**Kick-off: autonomous ride-on floor scrubber**

Our dealers sell to supermarkets, warehouses and contract cleaners who cannot staff the night shift. They want a ride-on scrubber that a person drives along new routes by day and that then cleans alone. It must scrub, leave the floor dry and return to charge without help.

We are a small cleaning-machine maker with a cutting and welding shop. Volume is 500 machines a year. Works cost must stay under €15,000, and all new tooling together under €150,000. Our deburring drum takes nothing longer than 300 mm.

**Use**
- Cleaned path at least 700 mm wide.
- At least 100 L of clean water, with more room than that for dirty water.
- 3.5 hours between charges at a mean draw of 1,150 W.
- At least 5.5 km/h between jobs, and 10° ramps with full clean water and a driver aboard.
- Seat load of 1,200 N.
- Cleaners change brushes without tools.

**Where it must fit**
- Goods lifts and double doors: at most 1,900 mm long, 1,250 mm wide and 1,650 mm high, over everything that sticks out.
- At most 350 kg without water and driver, for mezzanine floors and tail lifts.

**Safety and environment**
- Indoor floors, wet with alkaline detergent and grit. Protection IP23.
- EN 60335-2-72 and IEC 63327. Every supply stays under 60 V DC.
- A driver must still be able to steer if the electronics fail.
- Touching a person or shelf must stop forward travel. A stop button must take power off all motion.

Dealers do the servicing, so battery, pumps and wheels must come out without dismantling the whole machine.

# The design

**What the ramp and the driver ask**

1. **Design weight.** The limit of 350 kg, a 122 kg driver and 125 kg of water and detergent make about 600 kg, or 5.9 kN. A 10° ramp takes 5.9 × sin 10° = 1.02 kN, and rolling at 2 % adds 0.12 kN. The drive must push 1.14 kN.

2. **Two driven rear wheels, one steered front wheel.** I estimate 60 % of the weight at the rear. One driven front wheel would carry 2.4 kN and need a grip of 1.14 / 2.4 = 0.48, which a wet ramp may not give. Two rear wheels carry 3.5 kN and need 0.33. On 300 mm wheels that is 1,140 × 0.15 / 2 = 86 N m each. The 600 W, 25:1 gearmotors give 125 N m at peak. At 115 rpm they run 6.5 km/h.

3. **Axles.** Each 25 mm C45 axle runs in two 6205 bearings that reach under the tyre, so the wheel's middle is only 21.5 mm outside the outer bearing. With 1.8 kN down and 0.5 kN sideways at the floor, the bearing seat sees (1,800 × 21.5 + 500 × 150) / 1,534 mm³ = 74 MPa.

4. **Frame.** Two 60 × 40 × 3 S235 tubes carry everything. With 5.9 kN spread over the 915 mm wheelbase, each takes 337 N m. At a tank bolt's hole that gives 337,000 / 6,300 = 54 MPa, against a yield of 235. Fatigue from bumps at the sleeves' welds has to be worked out.

**Getting the path between motors and front wheel**

5. **Two staggered discs.** A single 700 mm disc with 20 mm free all round needs about 700 mm of length, even if it bulges back between the motors. Between the drive motors' tails and the front tyre there are about 600. Two 406 mm discs, 400 apart across and 142 along, clean 806 mm. They clear each other by 18 mm, and their tracks overlap by 6. The stagger slants the deck's front edge past the wheel.

6. **Brush torque.** At 220 N per brush, friction of 0.3 and a mean radius of 0.159 m, each needs 10 N m. The motors are rated 20 N m at 200 rpm.

7. **Deck lift.** Parallel links 220 mm long keep the deck level over 75 mm of travel: 60 above the floor, and 15 below it for brush wear. A 72 mm lever turns that into 24.5 mm of the actuator's 25 mm stroke. A deck of about 44 kg needs 432 × 220 / 72 = 1.3 kN, and the actuator gives 3 kN. Its sprung nut lets the deck follow the floor.

**One wheel, steered by a driver or a computer**

8. **A mechanical link stays.** Steering by wire would save a shaft and a chain, but a dead controller would leave the driver without steering. The yoke turns a shaft raked 13°, a universal joint, an upright shaft and a 15:45 chain. Turning the 70 mm tyre on the spot takes 2,400 × 0.6 × 0.025 = 36 N m, so the driver feels 12 N m plus the motor's drag.

9. **The motor joins at the fork.** A 150 W motor works through 20:1 and a 4:1 gear pair, rated 32 N m and 80 at peak, so turning on the spot draws briefly on its reserve. An encoder reads the kingpin itself, so chain slack does not mislead the computer. The kingpin turns in two 30206 taper bearings, 50 mm apart.

**Water, suction and energy in one stack**

10. **Battery.** 1,150 W × 3.5 h = 4,025 Wh. Lead-acid at 35 Wh/kg would weigh 115 kg and take the machine from 318 to 397 kg, over the limit. A 36 kg lithium pack of 51.8 V and 78 Ah holds 4,040 Wh. It stays under 60 V when full and stands under the seat.

11. **Tanks as bodywork.** The clean tank wraps the frame and forms the footboard. The recovery tank sits on it and carries the seat. Both are rotationally moulded in polyethylene with 8 mm walls. Injection moulds this large would break the tooling budget, and welded tanks would still need covers. Rotational moulding asks for draft, generous radii and wide bolt holes, so the tank bolts float 2.8 mm each way in the rails.

12. **Suction.** The fan draws 17 kPa. On the 500 × 255 mm hatch that is 2.2 kN, so twelve welded stays brace the tank's walls and the hatch's rim. Walls, lid and welds are to be tested under suction.

**Drying the floor in a bend**

13. **Squeegee.** It spans about 1,090 mm, so it catches water beyond both brushes. A rigid mount would drag it off the wet track in bends. This one swings 20° each way behind the axle, and floats on 150 mm parallel arms under two springs. It lifts by wire rope: 44 mm of the 100 mm stroke is slack, which leaves it free when down. Beam and ribs are stainless. Open slots let the beam break away.

**Stopping and wiring**

14. **Stops.** The red button cuts the contactor and the actuators' relay, and the spring brakes close. The bumper's rubber edge bars forward travel only, so the machine can back off.

15. **Cables and hoses.** Cables drop from the battery bay through an 80 × 70 mm shaft in the clean tank, then follow the frame and climb behind the steering column's covers. The side and tail ultrasonic sensors' leads cross the clean tank in dry tubes. The 38 mm suction and drain hoses lie in channels at the tail.

**Making**
- Tanks, lid, column and head cover: rotationally moulded, then routed. Five moulds serve the tooling budget.
- Nose cover: vacuum formed, as one deep shell needs only a cheap tool.
- Column shroud: the only injection moulding, because it needs lamp pods, screw wells and thin walls.
- Frame plates and links: laser-cut S235, welded. Pieces up to 300 mm are tumbled; longer edges that hands meet are broken 0.3 mm separately. They include those of the side guards, seat plate, deck plate, squeegee carrier plate, battery tray, electrical panel, pump tray and bumper arms, which hands lift or reach over: at 320 to 872 mm these pieces are too long for the drum. The edges of the bumper's shelf and bow, both 490 mm wide, must be broken too, as hands grip them to lift the bumper.
- Axles, pins and housings: turned, with bearing seats to size.
- Bought: motors, actuators, battery, controllers, sensors, wheels, brushes, seat and hoses.

**Assembly and service**
1. Weld and coat the frame; bolt in the drives and axle cartridges.
2. Fit the kingpin housing, steering motor, fork, post and chain.
3. Fit pumps, brush deck and squeegee linkage.
4. Lower the clean tank and bolt it from below.
5. Add the battery tray, recovery tank, panel and battery.
6. Fit column, covers, lid, seat and bumper, then brushes, rear wheels and squeegee.

The seat tips 45° and slides off its hinges to free the battery. The pumps unbolt from below on their own plates. Each rear wheel comes off with one end screw, the front wheel with two.

**Check against the brief**
The added soft edges and the pack of more capacity asked for below, and the broken edges of the bumper's shelf and bow asked for under Making, are not yet in the model that follows. All three hold up its release, as does the squeegee's lift at a ramp's foot.
- Size, at most 1,900 × 1,250 × 1,650 mm: met, 1,711 × 1,122 × about 1,475 mm over castors, rollers and head; about 1,810 long with the squeegee swung fully aside.
- Mass: 318 of 350 kg as modelled. The added soft edges and the new pack must share the 32 kg left, so their masses have to be added up first.
- Path: met, 806 mm against 700, straight ahead. Drying: to be tested.
- Water: estimated at 120 L clean and 140 L dirty; fill to be tested.
- Running time: 4,040 / 1,150 = 3.5 h, met on paper by a new pack, with no reserve for ageing; the mean draw is to be tested. An aged pack misses it, so one of more capacity must allow for its maker's ageing figure, at the cost of some of the 32 kg left. The bay is full, so this takes denser cells in a case of the same size, which a maker must confirm.
- Speed: met, 6.5 km/h against 5.5. Ramp: met only with peak torque, as the motors are rated 45 N m; climbing time and wet grip to be tested. At the ramp's foot the squeegee, some 400 mm behind the axle, needs about 400 × tan 10° = 71 mm of lift and gets 60, so its castors touch. It must lift higher, or its arms be shown to give way upward.
- Seat load: about 600 × 85 / 1,140 = 45 MPa in the 4 mm plate, against 235; the whole seat is to be tested, with the creep of the tank under it.
- Brushes without tools: met. Each guard has two star knobs, and the discs push on.
- Under 60 V: met, 58.8 V at full charge; the rise when the drives brake on a full pack is to be tested.
- IP23, both standards, wear by detergent and grit, cleaning alone on taught routes and self-charging: to be tested.
- Steering without electronics: link provided; the effort against the motor's drag is to be tested.
- Contact stop: missed beside and above the bumper, whose rubber edge is only 514 mm wide. More soft edges in the same circuit must cover the leading faces of the brush deck, both tanks, lid and squeegee, and the column out to the seat's width. They must stay inside the squeegee's rollers, which meet walls first, and those on the side guards must unplug by hand for a brush change. Stop button: circuit provided, to be tested.
- Service access: met for battery and wheels; the pumps must pass over the lowered brush deck, to be tested.
- Works cost and tooling: not costed; quotes must be set against €15,000 and €150,000 before release. Rotational moulding, flat laser-cut parts and bought drives serve them.

Weak spots I accept, but for the changes asked for:
- In a left turn of 3 m radius the discs leave a strip of about 12 mm between them. The computer sends the machine round again on a line shifted sideways, so that a disc covers the strip; the time this takes has to be worked out.
- The squeegee's roller stands 121 mm outside the right brush, which limits scrubbing along walls.
- The rubber edge is 18 mm thick. Stopping within it from 0.3 m/s already takes 2.5 m/s², so the sensors must slow the machine first. This edge and the added ones must also yield by the whole wet stopping distance, switching delay included. Only 90 mm of length is left at the bumper, so the slowed speed must come down until the distance measured on a wet floor fits the shallowest edge.
- The raised deck clears the tank's floor by 10 mm, and a full tank sags. The sag has to be measured, and the tank's recess deepened if the deck then touches.
- Blades need a key for their screws.

design.py (build123d, millimetres) builds the pieces and their assembly, and ends with product, the parts list, where each made piece names the folder of its shop programs. Its other words: bodies: what moves as one, the first standing still; joins: how the copies of a body hold; joints: a tree, each at 0 in the pose drawn; stops: copies that meet at the end of a range; loops: pins that close a linkage; couples: gears, screws, belts and cables; rolls: how it runs on the floor; springs: their two ends; cables: drawn only; order: each copy with the way it comes from, and how far; show: about six seconds of the product at work; along: threaded on before the wire is fixed; carries: the load of its use; yearly: how many are made in a year; spec: the ratings, loads, sizes and flows of such a product; drives: what moves each axis; unit: two parts of one bought reducer or screw. Part 1 of 6:

FILE: design.py
"""Autonomous ride-on floor scrubber. x points right, y forward, z up; the origin is on the floor under the middle of the rear axle."""
import contextlib
import functools
import math

from build123d import *


SIDES = (-1, 1)


def sin(degrees):
    return math.sin(math.radians(degrees))


def cos(degrees):
    return math.cos(math.radians(degrees))


def tan(degrees):
    return math.tan(math.radians(degrees))


def circle_of(diameter, count, start=45):
    return [(diameter / 2 * cos(start + 360 * k / count), diameter / 2 * sin(start + 360 * k / count)) for k in range(count)]


def grid(x, y):
    return [(i * x / 2, j * y / 2) for i in SIDES for j in SIDES]


# ---------------------------------------------------------------- main sizes
WHEELBASE, REAR_R, FRONT_R = 915, 150, 108
FOOTBOARD, UNDERSIDE, FRAME_TOP, TAIL_TOP = 497, 255, 320, 381
SEAT_DECK, TANK_TOP = 830, 922
TANK_WALL, TANK_EDGE, CORE_DRAFT = 8, 11, 2  # wall and the draft of the inner cores
BODY_HALF, TAIL_Y, NOSE_HALF = 393, -372, 152
HOSE_X, HOSE_D = 195, 38

# clean tank
CLEAN_FRONT = [(150, 1114, 300), (BODY_HALF, 1040, 150)]
CLEAN_TAIL = (BODY_HALF, TAIL_Y, 140)
CLEAN_RUN_OUT = [(BODY_HALF, 205, 150), (470, -35, 60), (470, -520, 60)]
CLEAN_SIDE = [(1200, UNDERSIDE), (1200, FOOTBOARD), (-108, FOOTBOARD, 35), (-195, TAIL_TOP, 75), (-450, TAIL_TOP), (-450, 287), (-170, UNDERSIDE, 300)]
CREASE_Z, KEEL_LEAN = 437, 10
ARCH_R, FLARE_R, FLARE_H, FLARE_FADE = 168, 192, 8, (78, 300)
CHASSIS_RECESS = (-298, 298, -322, 935, 150, FRAME_TOP)
MOTOR_POCKET = (-235, 255, 440, 710, 150, 352)
LIFT_TUNNEL = (-70, 70, 585, 900, 150, 400)
STEERING_WELL = (-NOSE_HALF, NOSE_HALF, 795, 1300, 150, 452)
POST_NOTCH = [(85, 988, 20), (NOSE_HALF, 1075, 20), (NOSE_HALF, 1300)]
CABLE_SHAFT = (95, 175, 330, 400)
EXHAUST_SHAFT = (-160, -85, -62, 8)
# hollow cones, each from the roof that it stands on, carry the footboard on the frame and on the walls of the pockets
PROPS, PROP_D = [(0, 645, LIFT_TUNNEL[5]), (0, 742, LIFT_TUNNEL[5]), *[(s * x, y, z) for s in SIDES for x, y, z in ((190, 660, MOTOR_POCKET[5]), (215, 790, FRAME_TOP), (245, 885, FRAME_TOP), (60, 850, STEERING_WELL[5]))]], 30
SONAR_WELL, SONAR_WELL_X, TAIL_NOTCH, SONAR_TUBE = 40, 150, (-26, 26, -322, -270, 150, 354), (16, 2)  # the sonars' dry ways
SUMP_X, SUMP_Y, LOW_LEVEL_Y, FROST_PLUG_Y, BOSS_D = 330, 420, 350, -158, 25  # ports in the floor of the tank's flanks
CHANNEL_W, CHANNEL_Y, CHANNEL_FOOT = 48, -348, (92, 340)  # the hose channels widen below this level
NIB_D, NIB_Z = 12, (495, 735)
SONAR_Y, SONAR_Z, TAIL_SONAR_Z, SONAR_DISH, SONAR_SINK = 485, 460, 333, (90, 30), 3
FILL_AT, FILL_TILT, FILL_HOLE = (-327, 265, 513), 17, 80
FILL_PAD, FILL_PAD_H = [(-460, 210), (-277, 210, 12), (-277, 320, 12), (-460, 320)], 32

# recovery tank
BLUE_PLAN = [(386, 598, 38), (386, -367, 140)]
BLUE_DRAFT = 1.4
BLUE_SIDE = [(700, FOOTBOARD), (700, SEAT_DECK), (58, SEAT_DECK, 22), (55, TANK_TOP), (-341, TANK_TOP), (-407, TAIL_TOP), (-195, TAIL_TOP, 75), (-108, FOOTBOARD, 35)]
BAY = (-185, 185, 110, 545)
FAN_POCKET = (-160, 160, -148, 200, 300, 720)
STAY_D, STAY_Z, POCKET_STAY = 32, (680, 660, 630), 210  # levels of the stays from the fan pocket, the bay's sides and its front
FILL_RECESS = [(366, 400), (366, 684, 14), (228, 684, 14), (34, 400)]
FILL_CEILING = [(-480, 400), (-480, 760), (-240, 556, 20), (-240, 400)]
TRAY = (246, 340, 175, 530, 775, 900)
BACK_RECESS = (-250, 250, -450, -322, 765, 1000)
DRAIN_NICHE = (-48, 48, -450, -290, 300, 470)
DRAIN_CHANNEL_Y, WING_STEP = -328, (329, 450, -165, 150, 894, 1000)
SWAGE, SWAGE_DEEP, SKIRT_Z, KNEE = [(134, 840), (-102, 500)], 2.5, 412, [(-150, 495), (-320, 495), (-345, 432)]
HATCH, HATCH_Y = (500, 255, 30), -142.5

# lid
LID_WALL, LID_EDGE, LID_UNDER, LID_TOP, LID_WING = 5, 8, 932, 972, 897
LID_PLAN = [(340, 55, 20), (388, 12, 20), (388, -140, 30), (372, -178, 30), (372, -356, 135)]
LID_BEVEL = [(366, 57), (372, -356, 135)]
LID_CROWN, LID_CHAMFER = 956, 42
LID_RELIEF = [(332, 200, 20), (332, -158, 20), (520, -158, 20), (520, -480, 20), (245, -480, 20), (245, -326, 20)]
LID_NOTCH_Y, LID_NOTCH_HALF = 35, 215
LID_RIBS, LID_RIB, LID_RIB_H = (-180, -60, 60, 180), (215, 10), 14  # stiffen the underside against the suction

# column: it leans back by RAKE, and its head leans forward
RAKE, YOKE_BASE = 13, (0, 912, 1172)
COLUMN_WALL, COLUMN_EDGE, COLUMN_FOOT = 4, 8, -326
HEAD_FOOT, HEAD_LEAN, HEAD_LONG = (0, 1120, 1162), 20, 243  # front face
SCREEN_AT, SCREEN_LEAN = (0, 1118, 1317), 25  # rear face
CONSOLE_DROP, PLINTH = 15, [(66, -46, 22), (82, 175, 10)]
SHIELD_HALF = [(160, 780), (151, 1130, 600), (137, 1270, 600), (135, 1440)]
SHIELD_WAIST, SHIELD_TIP, SHIELD_HEEL, SHIELD_NOTCH = (1054, 981, 220), (1101, 799), (1062, 799), (78, 825)
# the trunk's rear face and its flanks, each turned so far from the rear: distance from the steering axis, level on it, radius
TRUNK_REAR = [(-96, -48, 0), (-52, -82, 70), (-41, COLUMN_FOOT, 0)]
TRUNK_FLANKS = [(68, [(116, -450), (111, -240, 500), (96, -105, 110), (116, -40)]), (34, [(88, -450), (85, -95, 60), (119, -43)])]
SCOOP_DEEP, SCOOP_TILT, SCOOP = 5, 5, [(-65, -17, 10), (65, -17, 10), (84, 70, 8), (-84, 70, 8)]  # round the camera; its floor runs out downward
COVER_WALL, COVER_EDGE, COVER_HALF = 3.5, 7, 108
COVER_SIDE = [(-4, 0), (18, 43), (255, 60, 45), (318, -45), (275, -62), (HEAD_LONG + 1, -44), (HEAD_LONG + 1, 0, 6)]  # up the head's face, out of it

# lower column: height, rear face, half width at the rear and at the rim
SHROUD = [(480, 981, 116, 149), (560, 979, 115, 149), (640, 977, 114, 149), (720, 972, 111, 150), (800, 957, 101, 155), (880, 937, 90, 162)]
SHROUD_WALL, RIM_Y, MAT_T = 3, 1085, 3
POD_ROOT, BOSS_ROOT, WELL_CORNER, SHUT_OFF = 2, 1, 1.5, 5  # inside corners of the moulding, and the lean of the steps in its edge
LAMP_X, LAMP_Z, POD_D, POD_Y = 196, 787, 70, (1004, 1070)
WING_Y, SHROUD_SCREWS = 1024, [(-98, 540), (98, 540), (-98, 728), (98, 728)]
VENT_AT, VENT_PITCH, VENT_D, VENT_ROWS = (1014, 648), 21.4, 4, (7, 8, 9, 8, 7)

# nose cover
NOSE_WALL, NOSE_EDGE, NOSE_Y, BULGE_Y = 3.2, 7, 1114, 1142
NOSE_SIDE = [(1000, 250), (1089, 250), (NOSE_Y, 330, 120), (NOSE_Y, 760, 150), (1092, 840), (1000, 840)]
NOSE_FRONT, NOSE_TAB = [(128, 260, 20), (150, 380, 200), (150, 797)], [(75, 700), (75, 823)]
BULGE_SIDE = [(1000, 266), (1090, 266), (1132, 296), (BULGE_Y, 312), (BULGE_Y, 443), (1105, 476), (1000, 476)]
BULGE_FRONT = [(96, 272, 26), (126, 430, 100), (126, 490)]

# frame
RAIL, RAIL_WALL, RAIL_X, RAIL_Y = (40, 60), 3, 265, (-300, 900)
FRAME_UNDER, RAIL_IN, RAIL_OUT = FRAME_TOP - RAIL[1], RAIL_X - RAIL[0] / 2, RAIL_X + RAIL[0] / 2
CROSS_Y, TANK_BOLTS_Y, CABLE_HOLE_X = (-180, 38, 790), (-250, 260, 750), (95, 125, 155)
CROSS_HOLES = [(0, 25), *[(x, 24) for x in CABLE_HOLE_X]]  # for the rope's actuator and for cables
NOSE_PLATE, NOSE_PLATE_T = [(RAIL_IN, 810), (RAIL_IN, 928, 10), (142, 928, 10), (142, 1078, 20)], 10
NOSE_PLATE_TOP = FRAME_UNDER + NOSE_PLATE_T
DRIVE_PLATE, DRIVE_PLATE_T = [(-125, FRAME_UNDER), (-72, 190, 30), (-72, 82, 20), (72, 82, 30), (72, 190, 30), (125, FRAME_UNDER)], 8
PORTAL, PORTAL_Y = [(RAIL_OUT - DRIVE_PLATE_T, FRAME_UNDER), (RAIL_OUT - DRIVE_PLATE_T, 102), (160, 102, 10), (160, 222, 25)], -64
TRAY_Y, TRAY_T, TRAY_HOLES, RAIL_SLEEVE = (58, 335), 4, [(-222, 175), (222, 175)], (17.2, 1.8)
PLATE_T, TAPPED_T = 6, 8
EDGE_BREAK = 0.3
SIDE_PLAY = 1.3  # beside a link, with the flange of its bush in it
WELD_NUT, WELD_NUT_HOLE = 6.5, 10.5  # DIN 929 M8
CLINCH = {3: (4.2, 6.3, 1.5), 4: (5.4, 7.9, 2), 6: (8.75, 11, 4)}  # self-clinching nuts: hole, body, height

# bumper
BUMPER_Z, BUMPER_BOLTS_Y, BUMPER_STUB = (224, 252), (812, 848, 965, 995), (920, 40, 54)
BUMPER_HALF, BUMPER_Y, BUMPER_BOW, SHELF_REAR, SHELF_T, EDGE_T = RAIL_IN + PLATE_T, 1238, 24, 1020, 3, 18
LIDAR_Y, LIDAR_CABLE, DOCK_AT = 1062, (112, 1045), (190, 890)

# rear drive, along the axle from the drive plate's outer face
AXLE_D, HUB_BOLTS, HUB_PILOT, DRIVE_RATIO = 25, circle_of(96, 4), 62, 25
AXLE_BEARINGS, AXLE_COLLAR, HUB_SEAT, AXLE_END = (0, 33), 48, (62, 92), (-108, 91)
GEARBOX, MOTOR_Y, BRAKE_Y = (-112, -DRIVE_PLATE_T, 55), 146, 190
TYRE_Z, RIM_R, TREAD_COUNT = (17, 107), 129, 36
AXLE_KEYS = [(-60, 40), (77, 25)]  # middle, length
END_WASHER, PINION_WASHER, LARGE_WASHER, LOCK_WASHERS = (36, 6), (22, 3), (8.4, 23, 4), {5: (5.4, 9, 1.8), 8: (8.7, 13.5, 2.5)}

# steering
FORK_HALF, FORK_T, FORK_TOP, FORK_LEG = 60, 8, 230, [(-65, 222), (-65, 205), (-36, FRONT_R - 38, 36), (36, FRONT_R - 38, 36), (65, 205), (65, 222)]
GEAR_MODULE, GEAR_TEETH, PINION_TEETH, GEAR_T, BACKLASH = 2, 96, 24, 12, 0.15
GEAR_BOLTS, STOP_R, STOP_TURN, STOP_D, LOCK = grid(56, 96), 80, 104.5, 16, 93
STEER_MOTOR, STEER_MOTOR_BOLTS = (-96, WHEELBASE - 72), circle_of(50, 4)
KINGPIN_BEARINGS, KINGPIN_BOLTS, KINGPIN_SEAT, TAPER_T = (252, 302), circle_of(100, 4), 80, 17.25
KINGPIN_SEALS, HOUSING_Z, NIPPLE_Z, NIPPLE_TURN = [(45, 62, 244, 7), (56, 70, 328, 8)], (243.5, 336), 294, 35  # each seal: shaft, seat, underside, width
CUP_FIT = 0.026  # interference on the radius of a taper bearing's cup (R7)
GEAR_BORE, SEAL_TRACK = 45, 44.9  # the gear slides over the lower seal's track, which is ground to h11
CHAIN_PITCH, CHAIN_LINKS, CHAIN_TEETH, CHAIN_SPAN, CHAIN_Z = 9.525, 56, (15, 45), 114.3, 352  # the span leaves the chain 6 of play in a straight run
SHAFT_Y, SHAFT_D, SHAFT_FOOT, JOINT_REACH, JOINT_PIN = WHEELBASE + CHAIN_SPAN, 20, 346, 20, 31
JOINT_Z = YOKE_BASE[2] - (SHAFT_Y - YOKE_BASE[1]) / tan(RAKE)
JOINT_V = (JOINT_Z - YOKE_BASE[2]) / cos(RAKE)
POST_HALF, POST_T, POST_Y, POST_U, POST_FOOT_T = 50, 5, (1000, 1072), (-25, 36), 8
POST_BOLTS = [(s * 68, y) for s in SIDES for y in (1010, 1062)]
COMPUTER_AT, COMPUTER_BOLTS = (1034, 633), [(-64, 0), (64, 0)]  # on the post's right side, behind the shroud's vents
SHELF_Z, ENCODER_BOLTS = 385, [(-27, WHEELBASE), (27, WHEELBASE)]
STEADY_BOLTS, STEADY_H, STEADY_FLANGE = circle_of(66, 4), 62, 10
CLIP_GROOVE, LEAD_IN = (19, 1.3), 1  # DIN 471 20 x 1.2
SHAFT_FLOAT = 1.5  # the steering shaft slides so far each way in its bearings, for the scatter of the post and of the column's wall
COLUMN_SCREWS, SHROUD_SCREW, SLEEVE_D, SPINE_T = [(-35, -285), (35, -285), (0, -308), (0, -135)], (0, -372), 18, 4
YOKE_V, YOKE_HALF, YOKE_U, YOKE_BEND, YOKE_TUBE, SPOKE_T, YOKE_PIN, POD_BOLTS = 87, 150, (-127, 42), 60, (30, 2), 8, 73, [(-38, 0), (38, 0)]
FRONT_W, FRONT_HUB, AXLE_CAP_BOLTS = 70, 40, circle_of(62, 8, 0)

# brush deck
BRUSH_D, BRUSH_Z, DECK_AT, BRUSH_OFF, BRUSH_RATIO = 406, 40, (37, 518), (200, 71), 15
BRUSHES = [(DECK_AT[0] + s * BRUSH_OFF[0], DECK_AT[1] + s * BRUSH_OFF[1]) for s in SIDES]
BRUSH_TURN, MOTOR_OFF, BRUSH_BOLTS = (90, 144), 68, circle_of(110, 4)  # where each motor stands round its brush
DECK_Z, DECK_T, GUARD_Z, GUARD_T, SKIRT_T, SKIRT_SCREW_Z = 150, 5, 80, 2, 6, 100
DECK_TOP = DECK_Z + DECK_T
DECK_HALF = [(-147, -294, 200), (-420, -294, 55), (-420, 112, 55)]  # about its middle; the other half is this one turned round
DECK_SPLIT, DECK_GAP = -283, 6
DECK_ROLLERS, KNOB_IN, NOZZLES = [(-412, 52), (412, 240)], 30, [(-290, -71), (290, 71)]
LINK_Y, LINK_Z, LINK_HALF, LINK_T, LINK_W, PIN_D, LEVER = (410, 630), (212, 274), 45, 8, 30, 12, 72
CHEEK_X, TORQUE_TUBE = LINK_HALF + LINK_T + SIDE_PLAY, (25, 4)
DECK_ANCHOR_Y, DECK_TRAVEL, EYE_HALF = 800, (-55, 20), 11
LOBES, HUB_Z, CLIP_T = (45, 34), (100, 115, 138), 0.5

# squeegee
SWING_Y, SWING, SWING_Z, SWING_STOP, SWING_PIN_D = -20, 20, (66, 150), 30, 16
ARM_Y, ARM_Z, ARM_X, ARM_W, ARM_LIFT, HORN = (-245, -95), (84, 124), 22, 26, 60, (-64, 102)
ARM_IN = ARM_X + PLATE_T + SIDE_PLAY
SPRING_X, SPRING_TOP, SPRING_D, SPRING_WIRE = 95, (-240, 200), 24, 2.5
PULLEY_AT, PULLEY_R, ROPE_ANCHOR_Y, ROPE_EYE_Y, ROPE_TILT = (-250, 257), 33, 322, 2, 6.5
ROPE_STROKE, ROPE_SLACK, GUIDE_Z, GUIDE_T = 100, 44, 224, 4  # the slack lets the squeegee swing to its stops and sink while it is down
ROPE_Y, KEEPER_AT = PULLEY_AT[0] - PULLEY_R, (PULLEY_AT[0] - 40.5 * cos(45), PULLEY_AT[1] + 40.5 * sin(45))
BEAM_Z, BEAM_T, RIB_Z, RIB_T, BLADE_T, BAND_T, BAND_Z, BLADE_SCREW_Z = 55, 5, 25, 4, 4, 1.5, 32, 43
BEAM_TOP = BEAM_Z + BEAM_T
REAR_ARC, FRONT_ARC = (370, 762, 45), (567, 900, 36.5)  # the rib's centre, inner radius and half angle
BLADE_SCREWS, BLADE_NOTCHES = 7, 12
OUTLET, OUTLET_Y, CARRIER_KNOBS, BRIDGE_Y, BRIDGE_Z, BRIDGE_KNOB_Y = (2, 40), -368, [(-130, -355), (130, -355)], (-320, -268), 138, -305
CASTOR_X, CASTOR_Y, CASTOR_KNOB_Y, CASTOR_Z, CASTOR_T, CASTOR_R, CASTOR_TRAIL = 350, -385, -287, 80, 4, 23, 23
ROLLER_AT, ROLLER_D, ROLLER_H = (513, -218), 96, 30
BEAM_CORNER = 2

# battery bay and water
BATTERY, BATTERY_BOLTS = (-172, 72, 134, 420, 305), [(x, y) for x in (-125, 25) for y in (123, 431)]
TERMINALS = (-70, -30)
BAY_TRAY_T, BAY_TRAY_Y, BAY_TRAY_H, BAY_TRAY_BOLTS, BAY_SIDE_BOLTS = 3, (134, 521), 92, [(-50, 200), (-50, 360)], [(180, 540), (470, 540)]
BAY_FLOOR, BAY_TRAY_HALF = FOOTBOARD + BAY_TRAY_T, BAY[1]
PANEL_Y, PANEL_T, PANEL_HALF, PANEL_TOP, PANEL_BOLTS = 500, 3, 160, 818, [(-100, 524), (100, 524)]
# on the panel: middle, width, height and depth
PANEL_UNITS = {"Traction controller": (-78, 572, 150, 110, 52), "Cleaning controller": (78, 572, 150, 110, 52), "Converter": (-95, 668, 116, 56, 32), "Contactor": (20, 676, 80, 56, 55),
               "Steering driver": (110, 676, 88, 60, 30), "Fuse block": (85, 775, 110, 34, 30), "Charge relay": (132, 732, 54, 34, 30)}
KEY_CABLE = (22, 800)  # where the key switch's leads pass the panel
BOARD, BOARD_AT, BOARD_T, BOARD_HOLES, STANDOFF = (160, 100), (-72, 760), 1.6, grid(150, 90), 9
DETERGENT, DETERGENT_CAP = (76, 172, 136, 324, 322), 12
FAN_AT, FAN_BOLTS, FAN_FEET, FAN_GASKET_T, STANDPIPE = (5, -58), circle_of(166, 3, -90), 3.5, 5, (50, 4, 850)  # the feet squeeze the foam by 30 %
FULL_AT, DRAIN_AT, DRAIN_Z, INLET_Z = (-50, 805), (-HOSE_X, -245), 425, 865
HOSE_Y, MIDDLE_HOSE_Y, CLIP_Z, HANGER_BOLTS = -376, -358, 335, [(-217, 815), (-70, 815)]
HANGER_CLIPS, HANGER_T = [(-HOSE_X, 798), (-HOSE_X + 22, INLET_Z)], 5
PUMP_AT, SOLENOID_AT, DOSER_AT = (-170, 255), (-87, 300), (150, 240)
PUMP_WINDOWS, PUMP_LAP = [(-214, -43, 200, TRAY_Y[1]), (106, 194, 184, 276)], 14

# seat, lid and controls
SEAT_PLATE, SEAT_PLATE_T, SEAT_CABLE, SEAT_BOLTS = [(215, 124, 15), (215, 552, 15)], 4, (0, 480), [(x, 355 + y) for x, y in grid(260, 280)]
SEAT_HINGE, SEAT_HINGE_X, SEAT_OPEN = (585, 838), 100, 45
STRUT_X, STRUT_ENDS, STRUT_REACH = 171.8, ((342, 549), (425, 795)), 213  # the gas spring holds the open seat up, and the shut seat's weight holds it down
# cushion: y, half width, underside, middle, bolster; backrest: z, half width, back, middle, bolster
CUSHION_Z = 851
CUSHION = [(205, 205, 846, 935, 955), (260, 221, 845, 938, 968), (330, 228, 845, 940, 979), (400, 230, 845, 942, 983), (470, 229, 845, 945, 982), (530, 226, 846, 947, 978), (570, 220, 850, 947, 972), (597, 208, 864, 943, 962), (610, 188, 890, 930, 942)]
BACKREST = [(984, 210, 101, 186, 238), (1030, 218, 98, 189, 257), (1080, 224, 98, 190, 268), (1130, 226, 98, 190, 272), (1180, 219, 98, 190, 268), (1230, 206, 98, 190, 251), (1275, 187, 99, 190, 224), (1315, 166, 100, 191, 201),
            (1355, 134, 103, 192, 194), (1380, 98, 108, 191, 191), (1390, 56, 120, 182, 182)]
SEAM, SEAT_PANEL, HEAD_SEAM, RECLINER = (2, 2.5), 110, [(148, 1320), (110, 1262)], (160, 944)  # a seam's half width and depth; half the width of the middle panels
LID_HINGE, LID_HINGE_X, LID_OPEN, GASKET_W, LID_GLAND_X = (50, 952), 135, 75, 20, 18
BEACON_Y, WING_CAMERA, TAIL_LAMP_X, LID_REAR_Z, CAMERA_BOLTS = -127, (-58, 920), 155, 922, [(-54, 0), (54, 0)]
PEDAL_AT, PEDAL_PUSH, PEDAL_BOLTS, MAT_BOLTS = (235, 912), 18, [(-43, 40), (43, 40)], [(-345, 640), (345, 640), (-255, 1025), (255, 1025)]
STOP_AT, KEY_Z, KEY_TUBE, PORT_AT = (-120, 98), 780, (25, 2.3), (1154, 1328)
SCREEN, SCREEN_BOLTS, HEAD_WINDOW, HEAD_BOLTS = (262, 176, 7), grid(120, 76), (136, 150, 140), [(x, 136 + y) for x, y in grid(176, 130)]
COVER_SCREWS, COVER_WINDOW, HEAD_BRACKET, COVER_SHIM, HUB_S, SPEAKER_S = [(96, 20), (216, 20)], (132, 208.6, 204), (103.5, 50, 228, 2), (3.4, 10, 0.7), 165, 85
NOSE_SONARS, NOSE_SONAR_Z, HEADLAMP_Z, DOCK_EYE_Z = (-96, -60, 60, 96), 412, 342, 395


# ---------------------------------------------------------------- drawing aids
UP, DOWN, RIGHT, LEFT, FORE, AFT = (0, 0, 1), (0, 0, -1), (1, 0, 0), (-1, 0, 0), (0, 1, 0), (0, -1, 0)
HUNG = (Align.CENTER, Align.CENTER, Align.MAX)
CLEAR = {3: 3.4, 4: 4.5, 5: 5.5, 6: 6.6, 8: 9, 10: 11}  # clearance holes, ISO 273 medium
TIGHT, SEAT_FIT, STRETCH = 0.06, 0.006, 0.95  # over size of a knurled or ribbed part that is pressed in; interference on a bearing seat's radius (m5 on shafts, M7 in housings); a rubber cuff's bore on its spigot
PITCH = {3: 0.5, 4: 0.7, 5: 0.8, 6: 1, 8: 1.25, 10: 1.5}


def at(point, way=UP, x=None):
    """A place at point whose z runs along way."""
    return Plane(origin=point, z_dir=way, x_dir=x or (RIGHT if abs(Vector(way).normalized().X) < 1e-6 else Vector(UP).cross(Vector(way)))).location


def both(half):
    """An outline from its right half."""
    return [*half, *[(-x, *rest) for x, *rest in reversed(half) if x]]


def meet(a, b, c, d):
    """Where the line through a and b crosses the line through c and d."""
    t = ((c[0] - a[0]) * (d[1] - c[1]) - (c[1] - a[1]) * (d[0] - c[0])) / ((b[0] - a[0]) * (d[1] - c[1]) - (b[1] - a[1]) * (d[0] - c[0]))
    return a[0] + t * (b[0] - a[0]), a[1] + t * (b[1] - a[1])


def course(corners, inset=0.0, closed=True):
    """Lines and arcs through corners (x, y, radius), moved to the left by inset."""
    points, edges, last = [Vector(c[0], c[1]) for c in corners], [], None
    marks = []
    for k, corner in enumerate(corners):
        first, final = not closed and k == 0, not closed and k == len(corners) - 1
        a = (points[1] - points[0] if first else points[k] - points[k - 1]).normalized()
        b = a if final else (points[(k + 1) % len(points)] - points[k]).normalized()
        turn = math.atan2(a.cross(b).Z, a.dot(b))
        inward = Vector(-a.Y - b.Y, a.X + b.X).normalized()
        tip = points[k] + inward * (inset / math.cos(turn / 2))
        radius = corner[2] - math.copysign(1, turn) * inset if len(corner) > 2 and corner[2] and abs(turn) > 1e-9 else 0
        if radius > 1e-6:
            run = radius * math.tan(abs(turn) / 2)
            marks.append((tip - a * run, tip + inward * math.copysign(radius / math.cos(turn / 2) - radius, turn), tip + b * run))
        else:
            marks.append((tip,))
    for mark in marks + ([marks[0][:1]] if closed else []):
        if last is not None and (mark[0] - last).length > 1e-6:
            edges.append(Edge.make_line(last, mark[0]))
        if len(mark) == 3:
            edges.append(Edge.make_three_point_arc(*mark))
        last = mark[-1]
    return Wire(edges)


def dressed(blank, rims=(0, -1), opening=math.inf):
    """A cut piece with the outline of its lower (0) and upper (-1) face broken, and the rim of each hole that measures more than opening round."""
    with BuildPart() as piece:
        add(blank)
        faces = piece.faces().filter_by(Plane.XY).sort_by(Axis.Z)
        wires = [wire for rim in rims for wire in (faces[rim].outer_wire(), *[w for w in faces[rim].inner_wires() if w.length > opening])]
        chamfer([edge for wire in wires for edge in wire.edges()], EDGE_BREAK)
    return piece.part


def outline(corners, inset=0.0):
    """A face inside corners (x, y, radius), shrunk by inset."""
    area = sum(p[0] * q[1] - q[0] * p[1] for p, q in zip(corners, [*corners[1:], corners[0]]))
    return Face(course(list(corners) if area > 0 else list(corners)[::-1], inset))


def strip(corners, near, far):
    """A face that follows a line through corners, from near to far on its left."""
    a, b = course(corners, near, False), course(corners, far, False)
    face = Face(Wire([*a.edges(), Edge.make_line(a @ 1, b @ 1), *b.edges(), Edge.make_line(b @ 0, a @ 0)]))
    return face if face.normal_at().Z > 0 else -face


def prism(face, plane, start, end):
    """A face drawn on plane, extruded from start to end along the plane's normal."""
    return Solid.extrude(plane.offset(start).location * face, plane.z_dir * (end - start))


def block(x0, x1, y0, y1, z0, z1, radius=0.0, grow=0.0):
    """A box between its limits with rounded edges, swollen all round by grow."""
    (x0, x1), (y0, y1), (z0, z1) = sorted((x0, x1)), sorted((y0, y1)), sorted((z0, z1))
    box = Solid.make_box(x1 - x0 + 2 * grow, y1 - y0 + 2 * grow, z1 - z0 + 2 * grow, Plane((x0 - grow, y0 - grow, z0 - grow)))
    return box.fillet(radius + grow, box.edges()) if radius + grow > 0 else box


def mould_core(x0, x1, y0, y1, z0, z1, radius, grow, level):
    """A mould's core with rounded edges: it has its size at level, and widens by the draft toward its far end."""
    (x0, x1), (y0, y1), (z0, z1) = (x0 - grow, x1 + grow), (y0 - grow, y1 + grow), (z0 - grow, z1 + grow)
    low, high = [(z - level) * math.copysign(tan(CORE_DRAFT), z0 + z1 - 2 * level) for z in (z0, z1)]
    wide, long = x1 - x0 + 2 * low, y1 - y0 + 2 * low
    box = Solid.make_wedge(wide, z1 - z0, long, low - high, low - high, wide + high - low, long + high - low, Plane((x0 - low, y1 + low, z0), RIGHT, AFT))
    return box.fillet(radius + grow, box.edges())


def mould_cone(x, y, diameter, grow, low, high):
    """A round core that stands on the lower half of the mould; diameter is that at the footboard."""
    return Pos(x, y, low) * Solid.make_cone(*[diameter / 2 + grow + (FOOTBOARD - z) * tan(CORE_DRAFT) for z in (low, high)], high - low)


def rod(place, diameter, start, end):
    """A cylinder along the z of place."""
    return Solid.make_cylinder(diameter / 2, abs(end - start), Plane(place).offset(min(start, end)))


def turned(profile):
    """A solid of revolution about z from corners (radius, z, corner radius)."""
    return Solid.revolve(Plane.XZ.location * outline(profile), 360, Axis.Z)


def swollen(core, by):
    """The core grown all round, which rounds each of its edges."""
    return core.solid().offset_3d(None, by, tolerance=1e-3, kind=Kind.ARC)


def mound(corners, height, slope, inset=0.0):
    """A low pad on the XY plane whose flanks slope out from its top outline; inset shrinks it all round."""
    foot = -8 - max(inset, 0)
    spread = lambda z: inset / sin(slope) - (height - z) / tan(slope)
    return Solid.make_loft([(Pos(0, 0, z) * outline(corners, spread(z))).outer_wire() for z in (foot, height - inset)], ruled=True)


def holes(points, diameter):
    """Holes in the sketch that is being drawn."""
    with Locations(*points):
        Circle(diameter / 2, mode=Mode.SUBTRACT)


def bores(places, diameter, depth, over=3):
    """Holes into the part that is being built, each down the z of its place."""
    add([rod(place, diameter, -depth, over) for place in places], mode=Mode.SUBTRACT)


def pane(length, width, radius, start, end):
    """A rounded slab about z."""
    return prism(outline([(x, y, radius) for x, y in ((-length / 2, -width / 2), (length / 2, -width / 2), (length / 2, width / 2), (-length / 2, width / 2))]), Plane.XY, start, end)


def on(place, points, z=0):
    """Places at points of a plane."""
    return [place * Pos(x, y, z) for x, y in points]


def side_at(x):
    """Places a plate that is drawn in the side view, from x to the right."""
    return Plane.YZ.offset(x).location


def front_at(y):
    """Places a plate that is drawn in the rear view, from y rearward."""
    return Plane.XZ.offset(-y).location


def keyway(shaft, width, middle, length, depth):
    """The pocket for a parallel key, on the +x side of a shaft along z."""
    return at((shaft / 2, 0, middle), RIGHT, UP) * pane(length, width, width / 2, -depth, 1)


def keyed_bore(shaft, width, reach, start, end):
    return rod(Pos(), shaft, start, end).fuse(block(0, reach, -width / 2, width / 2, start, end))


# ---------------------------------------------------------------- rotationally moulded bodies
# Each is a sharp core, swollen to its outer face and, by one wall less, to its room.
RAKED = Pos(YOKE_BASE) * Rot(RAKE, 0, 0)  # z up the steering axis, y forward
HEAD_FACE = at(HEAD_FOOT, (0, cos(HEAD_LEAN), -sin(HEAD_LEAN)), LEFT)  # z out of the head's front, y up it
SCREEN_FACE = at(SCREEN_AT, (0, -cos(SCREEN_LEAN), sin(SCREEN_LEAN)))  # z toward the driver, y up
FILLER = Pos(FILL_AT) * Rot(0, -FILL_TILT, 0)
SONARS = [at((-BODY_HALF + SONAR_SINK, SONAR_Y, SONAR_Z), LEFT), at((BODY_HALF - SONAR_SINK, SONAR_Y, SONAR_Z), RIGHT), at((0, TAIL_Y + SONAR_SINK, TAIL_SONAR_Z), AFT)]
FLIP = Rot(180, 0, 0)
# Brass inserts, all closed but the largest: thread, outside diameter, length, and the diameter of the polyethylene plug that it is moulded into.
# One without a plug is set hot. The plugs are spin-welded tight into the wall, in place of inserts that are moulded in
INSERTS = {"M3": (3, 5, 7, 0), "M4": (4, 7, 9, 20), "M6": (6, 9, 14, 25), "M6 slim": (6, 9, 14, 16), "M6 hot": (6, 9, 14, 0), "M8": (8, 16, 17, 30), "M16": (16, 22, 8, 28)}
PLUG_FLOOR, SONAR_BOLTS = 3, [(-35, 0), (35, 0)]
CAMERA_WINDOW, LAMP_WINDOW, HEADLAMP_WINDOW, DOCK_WINDOW, INFRARED_WINDOW = (86, 16, 4), (104, 10, 4), (156, 40, 5), (54, 32, 5), (84, 14, 6)
PORT_COVER, PORT_SOCKETS, PORT_SOCKET_D = (60, 22, 7), [(-19, 0), (0, 0), (19, 0)], 15
FAN_FACE = at((*FAN_AT, FAN_POCKET[5]), DOWN)
KEY_FACE = at((0, BLUE_PLAN[0][1] - (KEY_Z - TAIL_TOP) * tan(BLUE_DRAFT), KEY_Z), (0, cos(BLUE_DRAFT), sin(BLUE_DRAFT)))


def bay_wall(z):
    """How far the battery bay's walls stand back from its rim."""
    return (SEAT_DECK - z) * tan(CORE_DRAFT)


def in_bay(side, y, z):
    """A place on a side wall of the bay."""
    return at((side * (BAY[1] + bay_wall(z)), y, z), (-side, 0, 0))


KEY_DEEP = round(KEY_FACE.position.Y - BAY[3] - bay_wall(KEY_Z) + 1, 1)
CLIP_FACE = at((-HOSE_X, CHANNEL_Y - 5, CLIP_Z), AFT)
LID_CAMERAS = [at((s * LID_PLAN[1][0], *WING_CAMERA), (s, 0, 0)) for s in SIDES] + [at((0, LID_PLAN[-1][1], LID_REAR_Z), AFT)]
TAIL_LAMPS = [at((s * TAIL_LAMP_X, LID_PLAN[-1][1], LID_REAR_Z), AFT) for s in SIDES]
COLUMN_CAMERA = HEAD_FACE * Pos(0, -64, -SCOOP_DEEP) * Rot(-SCOOP_TILT, 0, 0)
SIDE_LEAN = math.degrees(math.atan2(SHIELD_HALF[2][0] - SHIELD_HALF[3][0], SHIELD_HALF[3][1] - SHIELD_HALF[2][1]))
PORTS = [at((s * (SHIELD_HALF[2][0] - (PORT_AT[1] - SHIELD_HALF[2][1]) * tan(SIDE_LEAN)), *PORT_AT), (s * cos(SIDE_LEAN), 0, sin(SIDE_LEAN)), (-s * sin(SIDE_LEAN) * cos(23), sin(23), cos(SIDE_LEAN) * cos(23))) for s in SIDES]
STOP_FACE = RAKED * Pos(*STOP_AT, -CONSOLE_DROP)


def spine(x, v, out=0):
    """A place on the back of the post, facing the driver."""
    return RAKED * at((x, POST_U[0] - SPINE_T - out, v), AFT)


def slope(a, b, share):
    """A place on the side-view line from a to b, facing to its right."""
    return at((0, a[0] + share * (b[0] - a[0]), a[1] + share * (b[1] - a[1])), (0, b[1] - a[1], a[0] - b[0]))


LIDAR_FACE = slope(COVER_SIDE[3], COVER_SIDE[2], 0.43)
GRILLE_FACE = slope(COVER_SIDE[2], COVER_SIDE[1], 0.68)
LIDAR_BOLTS, BEACON_BOLTS = circle_of(58, 3, 90), circle_of(60, 2, 0)
INFRARED_FACE = slope(BULGE_SIDE[4], BULGE_SIDE[5], 0.42)
TOP_FACE = Pos(0, 0, FOOTBOARD)
CLEAN_INSERTS = {"M8": [at((s * RAIL_X, y, FRAME_TOP), DOWN) for s in SIDES for y in TANK_BOLTS_Y] + on(TOP_FACE, BATTERY_BOLTS + BAY_TRAY_BOLTS),
                 "M6": on(TOP_FACE, PANEL_BOLTS + MAT_BOLTS) + on(TOP_FACE * Pos(*PEDAL_AT), PEDAL_BOLTS),
                 "M4": [p for face in SONARS for p in on(face, SONAR_BOLTS)] + [CLIP_FACE]}
SEAT_HINGE_BOLTS, LID_HINGE_BOLTS, LID_LEAF_BOLTS = [(10, -19), (38, -19)], [(-42, -30), (42, -30)], [(s * x, z) for s in SIDES for x, z in ((38, -4), (58, 4))]
BAY_WALLS = [in_bay(s, y, z) * Pos(0, 0, 0.5) for s in SIDES for y, z in BAY_SIDE_BOLTS]
HANGER_FACES = [at((x, BACK_RECESS[3], z), AFT) for x, z in HANGER_BOLTS]
BLUE_INSERTS = {"M8": BAY_WALLS, "M6": on(FAN_FACE, FAN_BOLTS) + HANGER_FACES + [p for s in SIDES for p in on(Pos(s * LID_HINGE_X, LID_HINGE[0], TANK_TOP), LID_HINGE_BOLTS)],
                "M6 slim": [p for s in SIDES for p in on(Pos(s * SEAT_HINGE_X, SEAT_HINGE[0], SEAT_DECK), SEAT_HINGE_BOLTS)]}
LID_INSERTS = {"M6 slim": [p for s in SIDES for p in on(at((s * LID_HINGE_X, LID_NOTCH_Y, LID_HINGE[1]), FORE), LID_LEAF_BOLTS)],
               "M3": on(Pos(0, BEACON_Y, LID_TOP), BEACON_BOLTS) + [p for face in LID_CAMERAS for p in on(face, CAMERA_BOLTS)]}
COLUMN_INSERTS = {"M4": on(HEAD_FACE, HEAD_BOLTS), "M3": on(COLUMN_CAMERA, CAMERA_BOLTS), "M16": [STOP_FACE]}
COVER_INSERTS = {"M3": on(LIDAR_FACE, LIDAR_BOLTS)}
CLEAN_OUTLET, CLEAN_DRAIN = at((SUMP_X, SUMP_Y, UNDERSIDE), DOWN, LEFT), at((*DRAIN_AT, FRAME_TOP), DOWN)
LEFT_OUTLET, CLEAN_LEVEL, *_ = SUMP_PORTS = [at((x, y, UNDERSIDE), DOWN) for x, y in ((-SUMP_X, SUMP_Y), (SUMP_X, LOW_LEVEL_Y), (-SUMP_X, FROST_PLUG_Y), (SUMP_X, FROST_PLUG_Y))]
# each sonar's tube runs from its dish through the water to a dry well
SONAR_RUNS = [*[round(BODY_HALF - SONAR_SINK - SONAR_WELL_X - SONAR_WELL / 2 + 1)] * 2, round(TAIL_NOTCH[2] - TAIL_Y - SONAR_SINK + 1)]
BLUE_DRAIN, BLUE_INLET, BLUE_LEVEL = at((0, DRAIN_NICHE[3], DRAIN_Z), AFT), at((HOSE_X, BACK_RECESS[3], INLET_Z), AFT), at((FULL_AT[0], BAY[2] - bay_wall(FULL_AT[1]), FULL_AT[1]), (0, cos(CORE_DRAFT), -sin(CORE_DRAFT)))
LID_GLANDS = [at((s * LID_GLAND_X, LID_NOTCH_Y, LID_HINGE[1]), FORE) for s in SIDES]
BULGE_FACE = at((0, BULGE_Y, 0), FORE, LEFT)
NOSE_DISH = 3
HEADLAMP_FACE, DOCK_FACE = on(BULGE_FACE, [(0, HEADLAMP_Z), (0, DOCK_EYE_Z)], -NOSE_DISH)


def stay(way, across, z, root):
    """A stay's place inside an outer wall of the recovery tank, and its run to the inner wall that stands root from the origin."""
    reach = {FORE: BLUE_PLAN[0][1], AFT: -BLUE_PLAN[1][1]}.get(way, BLUE_PLAN[0][0]) - (z - TAIL_TOP) * tan(BLUE_DRAFT) - TANK_WALL / cos(BLUE_DRAFT)
    return at(Vector(way) * reach + Vector(abs(way[1]) * across, abs(way[0]) * across, z), -Vector(way) * cos(BLUE_DRAFT) + Vector(DOWN) * sin(BLUE_DRAFT)), round(reach - root)


# Stays hold the recovery tank's walls and the hatch's rim against the suction. Each goes through a hole in an inner wall, and is spin-welded there and to the wall that it meets.
POCKET_DRAFT, ROOF = (FAN_POCKET[5] - STAY_Z[0]) * tan(CORE_DRAFT), TANK_TOP - TANK_WALL
STAYS = {"Pocket stay": [*[stay(way, -20, STAY_Z[0], FAN_POCKET[1] + POCKET_DRAFT) for way in (LEFT, RIGHT)], *[stay(AFT, s * 80, STAY_Z[0], POCKET_DRAFT - FAN_POCKET[2]) for s in SIDES], *[(at((s * 50, 22, ROOF), DOWN), ROOF - FAN_POCKET[5]) for s in SIDES]],
         "Bay stay": [stay(way, y, STAY_Z[1], BAY[1] + bay_wall(STAY_Z[1])) for way, y in ((LEFT, 420), (RIGHT, 420), (RIGHT, 240))],
         "Front stay": [stay(FORE, 0, STAY_Z[2], BAY[3] + bay_wall(STAY_Z[2]))],
         "Hatch post": [(at((s * 275, -72, ROOF), DOWN), ROOF - FOOTBOARD) for s in SIDES]}
STAY_LENGTH = {**{name: stays[0][1] for name, stays in STAYS.items()}, "Pocket stay": POCKET_STAY}


def seats(inserts):
    return [(place, INSERTS[size][3] or INSERTS[size][1]) for size, places in inserts.items() for place in places]


# What is drilled (place, diameter) and routed (place, length, width, corner radius) after moulding.
OPENINGS = {
    "Clean tank": [*seats(CLEAN_INSERTS), (CLEAN_OUTLET, 20), *[(place, BOSS_D) for place in SUMP_PORTS], (CLEAN_DRAIN, 32), (FILLER, FILL_HOLE), *[(face * Pos(0, 0, -deep), SONAR_TUBE[0]) for face, run in zip(SONARS, SONAR_RUNS) for deep in (0, run - TANK_WALL - 1)]],
    "Recovery tank": [*seats(BLUE_INSERTS), (FAN_FACE, STANDPIPE[0]), (BLUE_DRAIN, 32), (BLUE_INLET, 40), (BLUE_LEVEL, 20), (KEY_FACE, KEY_TUBE[0]), (KEY_FACE * Pos(0, 0, TANK_WALL + 1 - KEY_DEEP), KEY_TUBE[0]), (Pos(0, HATCH_Y, TANK_TOP), *HATCH),
                      *[(place * Pos(0, 0, run), STAY_D) for stays in STAYS.values() for place, run in stays]],
    "Lid": [*seats(LID_INSERTS), *[(place, 16) for place in LID_GLANDS], (Pos(0, BEACON_Y, LID_TOP), 12), *[(face, *CAMERA_WINDOW) for face in LID_CAMERAS], *[(face, *LAMP_WINDOW) for face in TAIL_LAMPS]],
    "Column": [*seats(COLUMN_INSERTS), (RAKED, 30), *[(RAKED * at((8 * i, TRUNK_REAR[0][0], -36), AFT), 6) for i in range(-3, 4)], *[(p, CLEAR[5]) for p in on(RAKED, STEADY_BOLTS)], *[(p, CLEAR[4]) for p in on(SCREEN_FACE, SCREEN_BOLTS)],
               *[(spine(x, v, 14 if v < -200 else 21), SLEEVE_D) for x, v in COLUMN_SCREWS],
               (RAKED * at((0, 3.5, COLUMN_FOOT), DOWN), 124, 69, 5), (SCREEN_FACE, 70, 40, 6), (HEAD_FACE * Pos(0, HEAD_WINDOW[0]), *HEAD_WINDOW[1:], 10), (COLUMN_CAMERA, *CAMERA_WINDOW), *[(p, PORT_SOCKET_D) for face in PORTS for p in on(face, PORT_SOCKETS)]],
    "Head cover": [*[(at((s * COVER_HALF, y, z), (s, 0, 0)), CLEAR[3]) for s in SIDES for y, z in COVER_SCREWS], *seats(COVER_INSERTS), (LIDAR_FACE, 46), *[(slope(COVER_SIDE[4], COVER_SIDE[3], 0.6) * Pos(s * 56, 0), 5) for s in SIDES],
                   *[(GRILLE_FACE * Pos(8 * i, 8 * j), 3) for i in range(-4, 5) for j in range(-3, 3) if abs(i) < 4 or -3 < j < 2], (at((0, COVER_WINDOW[0], 0), DOWN), *COVER_WINDOW[1:], 6)],
    "Nose cover": [*[(BULGE_FACE * Pos(x, NOSE_SONAR_Z), 20) for x in NOSE_SONARS], (HEADLAMP_FACE, *HEADLAMP_WINDOW), (DOCK_FACE, *DOCK_WINDOW), (INFRARED_FACE, *INFRARED_WINDOW)],
}
CUT_PAST = 3.5  # how far a cut goes beyond the wall


def pierce(name, wall):
    """Cuts a body's openings into the part that is being built."""
    add([rod(place, size[0], -wall - CUT_PAST, 3) if len(size) == 1 else place * pane(*size, -wall - CUT_PAST, 3) for place, *size in OPENINGS[name]], mode=Mode.SUBTRACT)


def drafted(corners, z0, z1, level, lean, inset):
    """A body whose sides lean in by lean above level, where it has the outline."""
    return Solid.make_loft([(Pos(0, 0, z) * outline(corners, inset / cos(lean) + (z - level) * tan(lean))).outer_wire() for z in (z0, z1)], ruled=True)


def oblong(length, width):
    return [(x, y, width / 2 - 0.5) for x, y in ((-length / 2, -width / 2), (length / 2, -width / 2), (length / 2, width / 2), (-length / 2, width / 2))]

@functools.cache
def clean_core():
    k, keel = TANK_EDGE, both([*CLEAN_FRONT, *CLEAN_RUN_OUT])
    with BuildPart() as core:
        add(prism(outline(both([*CLEAN_FRONT, CLEAN_TAIL]), k), Plane.XY, 200, 520))
        add(prism(outline(CLEAN_SIDE, k), Plane.YZ, -500, 500), mode=Mode.INTERSECT)
        add(drafted(keel, 200, 520, CREASE_Z, -KEEL_LEAN, k), mode=Mode.INTERSECT)
        add([mould_core(*pocket, 18, k, pocket[5]) for pocket in (CHASSIS_RECESS, MOTOR_POCKET, LIFT_TUNNEL, STEERING_WELL, TAIL_NOTCH)], mode=Mode.SUBTRACT)
        add(prism(outline(both(POST_NOTCH), -k), Plane.XY, 300, 600), mode=Mode.SUBTRACT)
        add([mould_core(*size, 100, 600, 25, k, FOOTBOARD) for size in (CABLE_SHAFT, EXHAUST_SHAFT)], mode=Mode.SUBTRACT)
        add([mould_cone(x, y, PROP_D, k, z - 20, 600) for x, y, z in PROPS], mode=Mode.SUBTRACT)
        add([mould_cone(s * SONAR_WELL_X, SONAR_Y, SONAR_WELL, k, FRAME_TOP, 600) for s in SIDES], mode=Mode.SUBTRACT)
        add(rod(at((0, 0, REAR_R), RIGHT), 2 * (ARCH_R + k), -500, 500), mode=Mode.SUBTRACT)
        add(block(-HOSE_X - CHANNEL_W / 2, -HOSE_X + CHANNEL_W / 2, -450, -280, 100, 295, 15, k), mode=Mode.SUBTRACT)  # the drain hose passes under the tail
        add([block(s * HOSE_X - CHANNEL_W / 2, s * HOSE_X + CHANNEL_W / 2, -450, CHANNEL_Y - 5, 100, 600, 15, k) for s in SIDES], mode=Mode.SUBTRACT)
        add([block(s * HOSE_X - CHANNEL_FOOT[0] / 2, s * HOSE_X + CHANNEL_FOOT[0] / 2, -450, CHANNEL_Y - 7, 100, CHANNEL_FOOT[1], 6, k) for s in SIDES], mode=Mode.SUBTRACT)
    return core.part


def arch_flare(side, inset):
    """The eyebrow over a rear wheel."""
    inner, outer = FLARE_R + inset / sin(35), FLARE_R - inset / sin(10)
    peak = meet((inner, FLARE_H), (inner - 1, FLARE_H - tan(35)), (outer, FLARE_H), (outer + 1, FLARE_H - tan(10)))
    with BuildPart() as flare:
        add(at((side * BODY_HALF, 0, REAR_R), (side, 0, 0)) * turned([(peak[0] - 13 / tan(35), peak[1] - 13), peak, (peak[0] + 13 / tan(10), peak[1] - 13)]))
        fade = BODY_HALF - inset / cos(25)
        add(prism(outline([(side * (fade - 40 * tan(25)), FLARE_FADE[1] - 40), (side * (fade + 200 * tan(25)), FLARE_FADE[1] + 200), (side * 300, FLARE_FADE[1] + 200)]), Plane.XZ, -300, 300), mode=Mode.INTERSECT)
        fade = BODY_HALF + FLARE_H - inset / cos(30)
        add(prism(outline([(side * (fade - 100 * tan(30)), FLARE_FADE[0] + 100), (side * (fade + 400 * tan(30)), FLARE_FADE[0] - 400), (side * 300, FLARE_FADE[0] - 400)]), Plane.XY, 200, 500), mode=Mode.INTERSECT)
    return flare.part


@functools.cache
def clean_body(inset=0):
    with BuildPart() as body:
        add(swollen(clean_core(), TANK_EDGE - inset))
        with BuildPart():
            add(Pos(0, 0, FOOTBOARD) * mound(FILL_PAD, FILL_PAD_H + 4, 40, inset))
            add(FILLER * block(-56, 200, -200, 200, -100, -inset), mode=Mode.INTERSECT)
            add(block(12 - BODY_HALF, 0, 0, 500, 400, 600), mode=Mode.INTERSECT)
        add([arch_flare(s, inset) for s in SIDES])
        add([place * FLIP * Pos(0, 0, -SONAR_SINK) * mound(oblong(*SONAR_DISH), SONAR_SINK, 20, -inset) for place in SONARS], mode=Mode.SUBTRACT)
    return body.part


def make_clean_tank():
    with BuildPart() as tank:
        add(clean_body())
        add(clean_body(TANK_WALL), mode=Mode.SUBTRACT)
        pierce("Clean tank", TANK_WALL)
    return tank.part


@functools.cache
def recovery_core():
    k = TANK_EDGE
    with BuildPart() as core:
        add(drafted(both(BLUE_PLAN), 350, 960, TAIL_TOP, BLUE_DRAFT, k))
        add(prism(outline(BLUE_SIDE, k), Plane.YZ, -500, 500), mode=Mode.INTERSECT)
        add([mould_core(*BAY, 300, 1000, 20, k, SEAT_DECK), mould_core(*FAN_POCKET, 20, k, FAN_POCKET[5]), block(*BACK_RECESS, 20, k), block(*DRAIN_NICHE, 15, k)], mode=Mode.SUBTRACT)
        add(fill_recess(k), mode=Mode.SUBTRACT)
        for s in SIDES:
            add(block(s * TRAY[0], s * TRAY[1], *TRAY[2:], 14, k), mode=Mode.SUBTRACT)
            add(block(s * WING_STEP[0], s * WING_STEP[1], *WING_STEP[2:], 6, k), mode=Mode.SUBTRACT)
        for x, y in ((-HOSE_X, CHANNEL_Y), (0, DRAIN_CHANNEL_Y), (HOSE_X, CHANNEL_Y)):
            add(block(x - CHANNEL_W / 2, x + CHANNEL_W / 2, -450, y, 300, 850, 15, k), mode=Mode.SUBTRACT)
    return core.part


def fill_recess(grow):
    """The room round the filler cap."""
    with BuildPart() as room:
        add(prism(outline([c[:2] for c in FILL_RECESS], -grow), Plane.YZ, -450, -200))
        add(prism(outline([c[:2] for c in FILL_CEILING], -grow), Plane.XZ, -500, 100), mode=Mode.INTERSECT)
        fillet([e for e in room.edges() if e.center().X > -445 and e.center().Z > 400], 8 + grow)
    return room.part


def on_flank(side, y, z):
    """A point of the recovery tank's flank or rear corner, and the way into the wall there."""
    half, rear, radius = BLUE_PLAN[1]
    r = radius - (z - TAIL_TOP) * tan(BLUE_DRAFT)
    aft = max(rear + radius - y, 0)
    out = math.sqrt(r ** 2 - aft ** 2)
    return Vector(side * (half - radius + out), y, z), Vector(-side * out, aft, -r * tan(BLUE_DRAFT)).normalized()


def swage(side, start, end, inset):
    """A shallow styling groove in the recovery tank's flank."""
    (a, _), (b, _), (_, way) = (on_flank(side, *point) for point in (start, end, [(u + v) / 2 for u, v in zip(start, end)]))
    run = (b - a).normalized()
    return at((a + b) / 2, way - run * way.dot(run), run) * mound(oblong((b - a).length, 3), SWAGE_DEEP, 20, -inset)


def bead(level, flank, inset):
    """What a level groove round the recovery tank leaves standing."""
    deep = lambda z: inset / cos(flank) + (z - TAIL_TOP) * tan(BLUE_DRAFT) + SWAGE_DEEP - abs(z - level) * tan(flank)
    return Solid.make_loft([(Pos(0, 0, z) * outline(both(BLUE_PLAN), deep(z))).outer_wire() for z in (level - 30, level, level + 30)], ruled=True)


@functools.cache
def recovery_body(inset=0):
    with BuildPart() as body:
        add(swollen(recovery_core(), TANK_EDGE - inset))
        for level, flank, front, rear in ((SKIRT_Z, 14, -120, -450), (KNEE[0][1], 18, KNEE[0][0] - 8, KNEE[1][0] + 1)):  # the beads round the foot of the tail and over its corners
            with BuildPart(mode=Mode.SUBTRACT):
                add(block(-450, 450, rear, front, level - 20, level + 20))
                add(bead(level, flank, inset), mode=Mode.SUBTRACT)
        for s in SIDES:
            add(swage(s, *SWAGE, inset), mode=Mode.SUBTRACT)
            add(swage(s, KNEE[0], (KNEE[0][0] - 12, KNEE[0][1]), inset), mode=Mode.SUBTRACT)
            add(swage(s, *KNEE[1:], inset), mode=Mode.SUBTRACT)
        if not inset:  # nibs on the edges of the hose channels
            add([Pos(x + s * (CHANNEL_W / 2 + 3), BLUE_PLAN[1][1] + (z - TAIL_TOP) * tan(BLUE_DRAFT) + NIB_D / 2, z) * Rot(0, 0, 90) * Solid.make_sphere(NIB_D / 2) for x in (-HOSE_X, 0, HOSE_X) for s in SIDES for z in NIB_Z])
    return body.part


def make_recovery_tank():
    with BuildPart() as tank:
        add(recovery_body())
        add(recovery_body(TANK_WALL), mode=Mode.SUBTRACT)
        pierce("Recovery tank", TANK_WALL)
    return tank.part


@functools.cache
def lid_body(inset=0):
    k = LID_EDGE
    with BuildPart() as core:
        add(prism(outline(both(LID_PLAN), k), Plane.XY, LID_WING + k, LID_TOP - k))
        add(drafted(both(LID_BEVEL), TANK_TOP, LID_TOP + 10, LID_CROWN, LID_CHAMFER, k).fuse(block(-450, 450, -400, 100, LID_WING - 15, TANK_TOP + 1)), mode=Mode.INTERSECT)
        with BuildPart(mode=Mode.SUBTRACT) as relief:
            add(prism(outline(both(LID_RELIEF), -k), Plane.XY, 800, LID_UNDER + k))
            fillet(relief.edges().group_by(Axis.Z)[-1], k + 3)
        add(block(-LID_NOTCH_HALF, LID_NOTCH_HALF, LID_NOTCH_Y, 200, 800, 1100, 8, k), mode=Mode.SUBTRACT)
    with BuildPart() as body:
        add(swollen(core.part, k - inset))
        add([Pos(x, HATCH_Y, LID_UNDER) * Rot(0, 0, 90) * mound(oblong(*LID_RIB), LID_RIB_H, 45, -inset) for x in LID_RIBS], mode=Mode.SUBTRACT)
    return body.part


def make_lid():
    with BuildPart() as lid:
        add(lid_body())
        add(lid_body(LID_WALL), mode=Mode.SUBTRACT)
        pierce("Lid", LID_WALL)
    return lid.part


def yz(place, y=0, z=0):
    """Where a point of a tilted frame lies in the side view."""
    point = (place * Pos(0, y, z)).position
    return point.Y, point.Z


HEAD_LINE, SCREEN_LINE = (yz(HEAD_FACE), yz(HEAD_FACE, HEAD_LONG)), (yz(SCREEN_FACE), yz(SCREEN_FACE, 100))
SHIELD_ROOT = yz(RAKED, 60, COLUMN_FOOT)


@functools.cache
def column_core():
    k = COLUMN_EDGE
    console = yz(RAKED, TRUNK_REAR[0][0], -CONSOLE_DROP), yz(RAKED, 0, -CONSOLE_DROP)
    side = [SHIELD_TIP, (*meet(SHIELD_TIP, SHIELD_WAIST, *HEAD_LINE), SHIELD_WAIST[2]), HEAD_LINE[1], meet(HEAD_LINE[1], yz(HEAD_FACE, HEAD_LONG, -50), *SCREEN_LINE),
            (*meet(*SCREEN_LINE, *console), 35), console[0], *[(*yz(RAKED, u, v), r) for u, v, r in TRUNK_REAR], (*SHIELD_ROOT, 22), SHIELD_HEEL]
    with BuildPart() as core:
        add(prism(outline(side, k), Plane.YZ, -200, 200))
        add(prism(outline(both(SHIELD_HALF), k), Plane.XZ, -1300, -700), mode=Mode.INTERSECT)
        for s in SIDES:
            for turn, flank in TRUNK_FLANKS:
                plane = Plane(origin=(0, 0, 0), x_dir=(s * sin(turn), -cos(turn), 0), z_dir=(-cos(turn), -s * sin(turn), 0))
                add(RAKED * prism(outline([*flank, (flank[-1][0], 320), (-500, 320), (-500, flank[0][1])], k), plane, -500, 500), mode=Mode.INTERSECT)
        add(block(-SHIELD_NOTCH[0], SHIELD_NOTCH[0], 900, 1200, 700, SHIELD_NOTCH[1], 8, k), mode=Mode.SUBTRACT)
    return core.part


@functools.cache
def column_body(inset=0):
    with BuildPart() as body:
        add(swollen(column_core(), COLUMN_EDGE - inset))
        add(RAKED * Pos(0, 0, -CONSOLE_DROP) * mound(both(PLINTH), CONSOLE_DROP, 40, inset))
        add(COLUMN_CAMERA * Pos(0, 0, SCOOP_DEEP) * FLIP * mound(SCOOP, SCOOP_DEEP, 30, -inset), mode=Mode.SUBTRACT)
    return body.part


def make_column():
    with BuildPart() as column:
        add(column_body())
        add(column_body(COLUMN_WALL), mode=Mode.SUBTRACT)
        pierce("Column", COLUMN_WALL)
    return column.part


@functools.cache
def head_cover_body(inset=0):
    """In the frame of the head's face."""
    return swollen(prism(outline(COVER_SIDE, COVER_EDGE), Plane.YZ, COVER_EDGE - COVER_HALF, COVER_HALF - COVER_EDGE), COVER_EDGE - inset)


def make_head_cover():
    with BuildPart() as cover:
        add(head_cover_body())
        add(head_cover_body(COVER_WALL), mode=Mode.SUBTRACT)
        pierce("Head cover", COVER_WALL)
    return cover.part


# ---------------------------------------------------------------- formed and injection moulded covers
FACING = Plane.XZ.rotated((0, 0, 180)).location  # z forward, y up
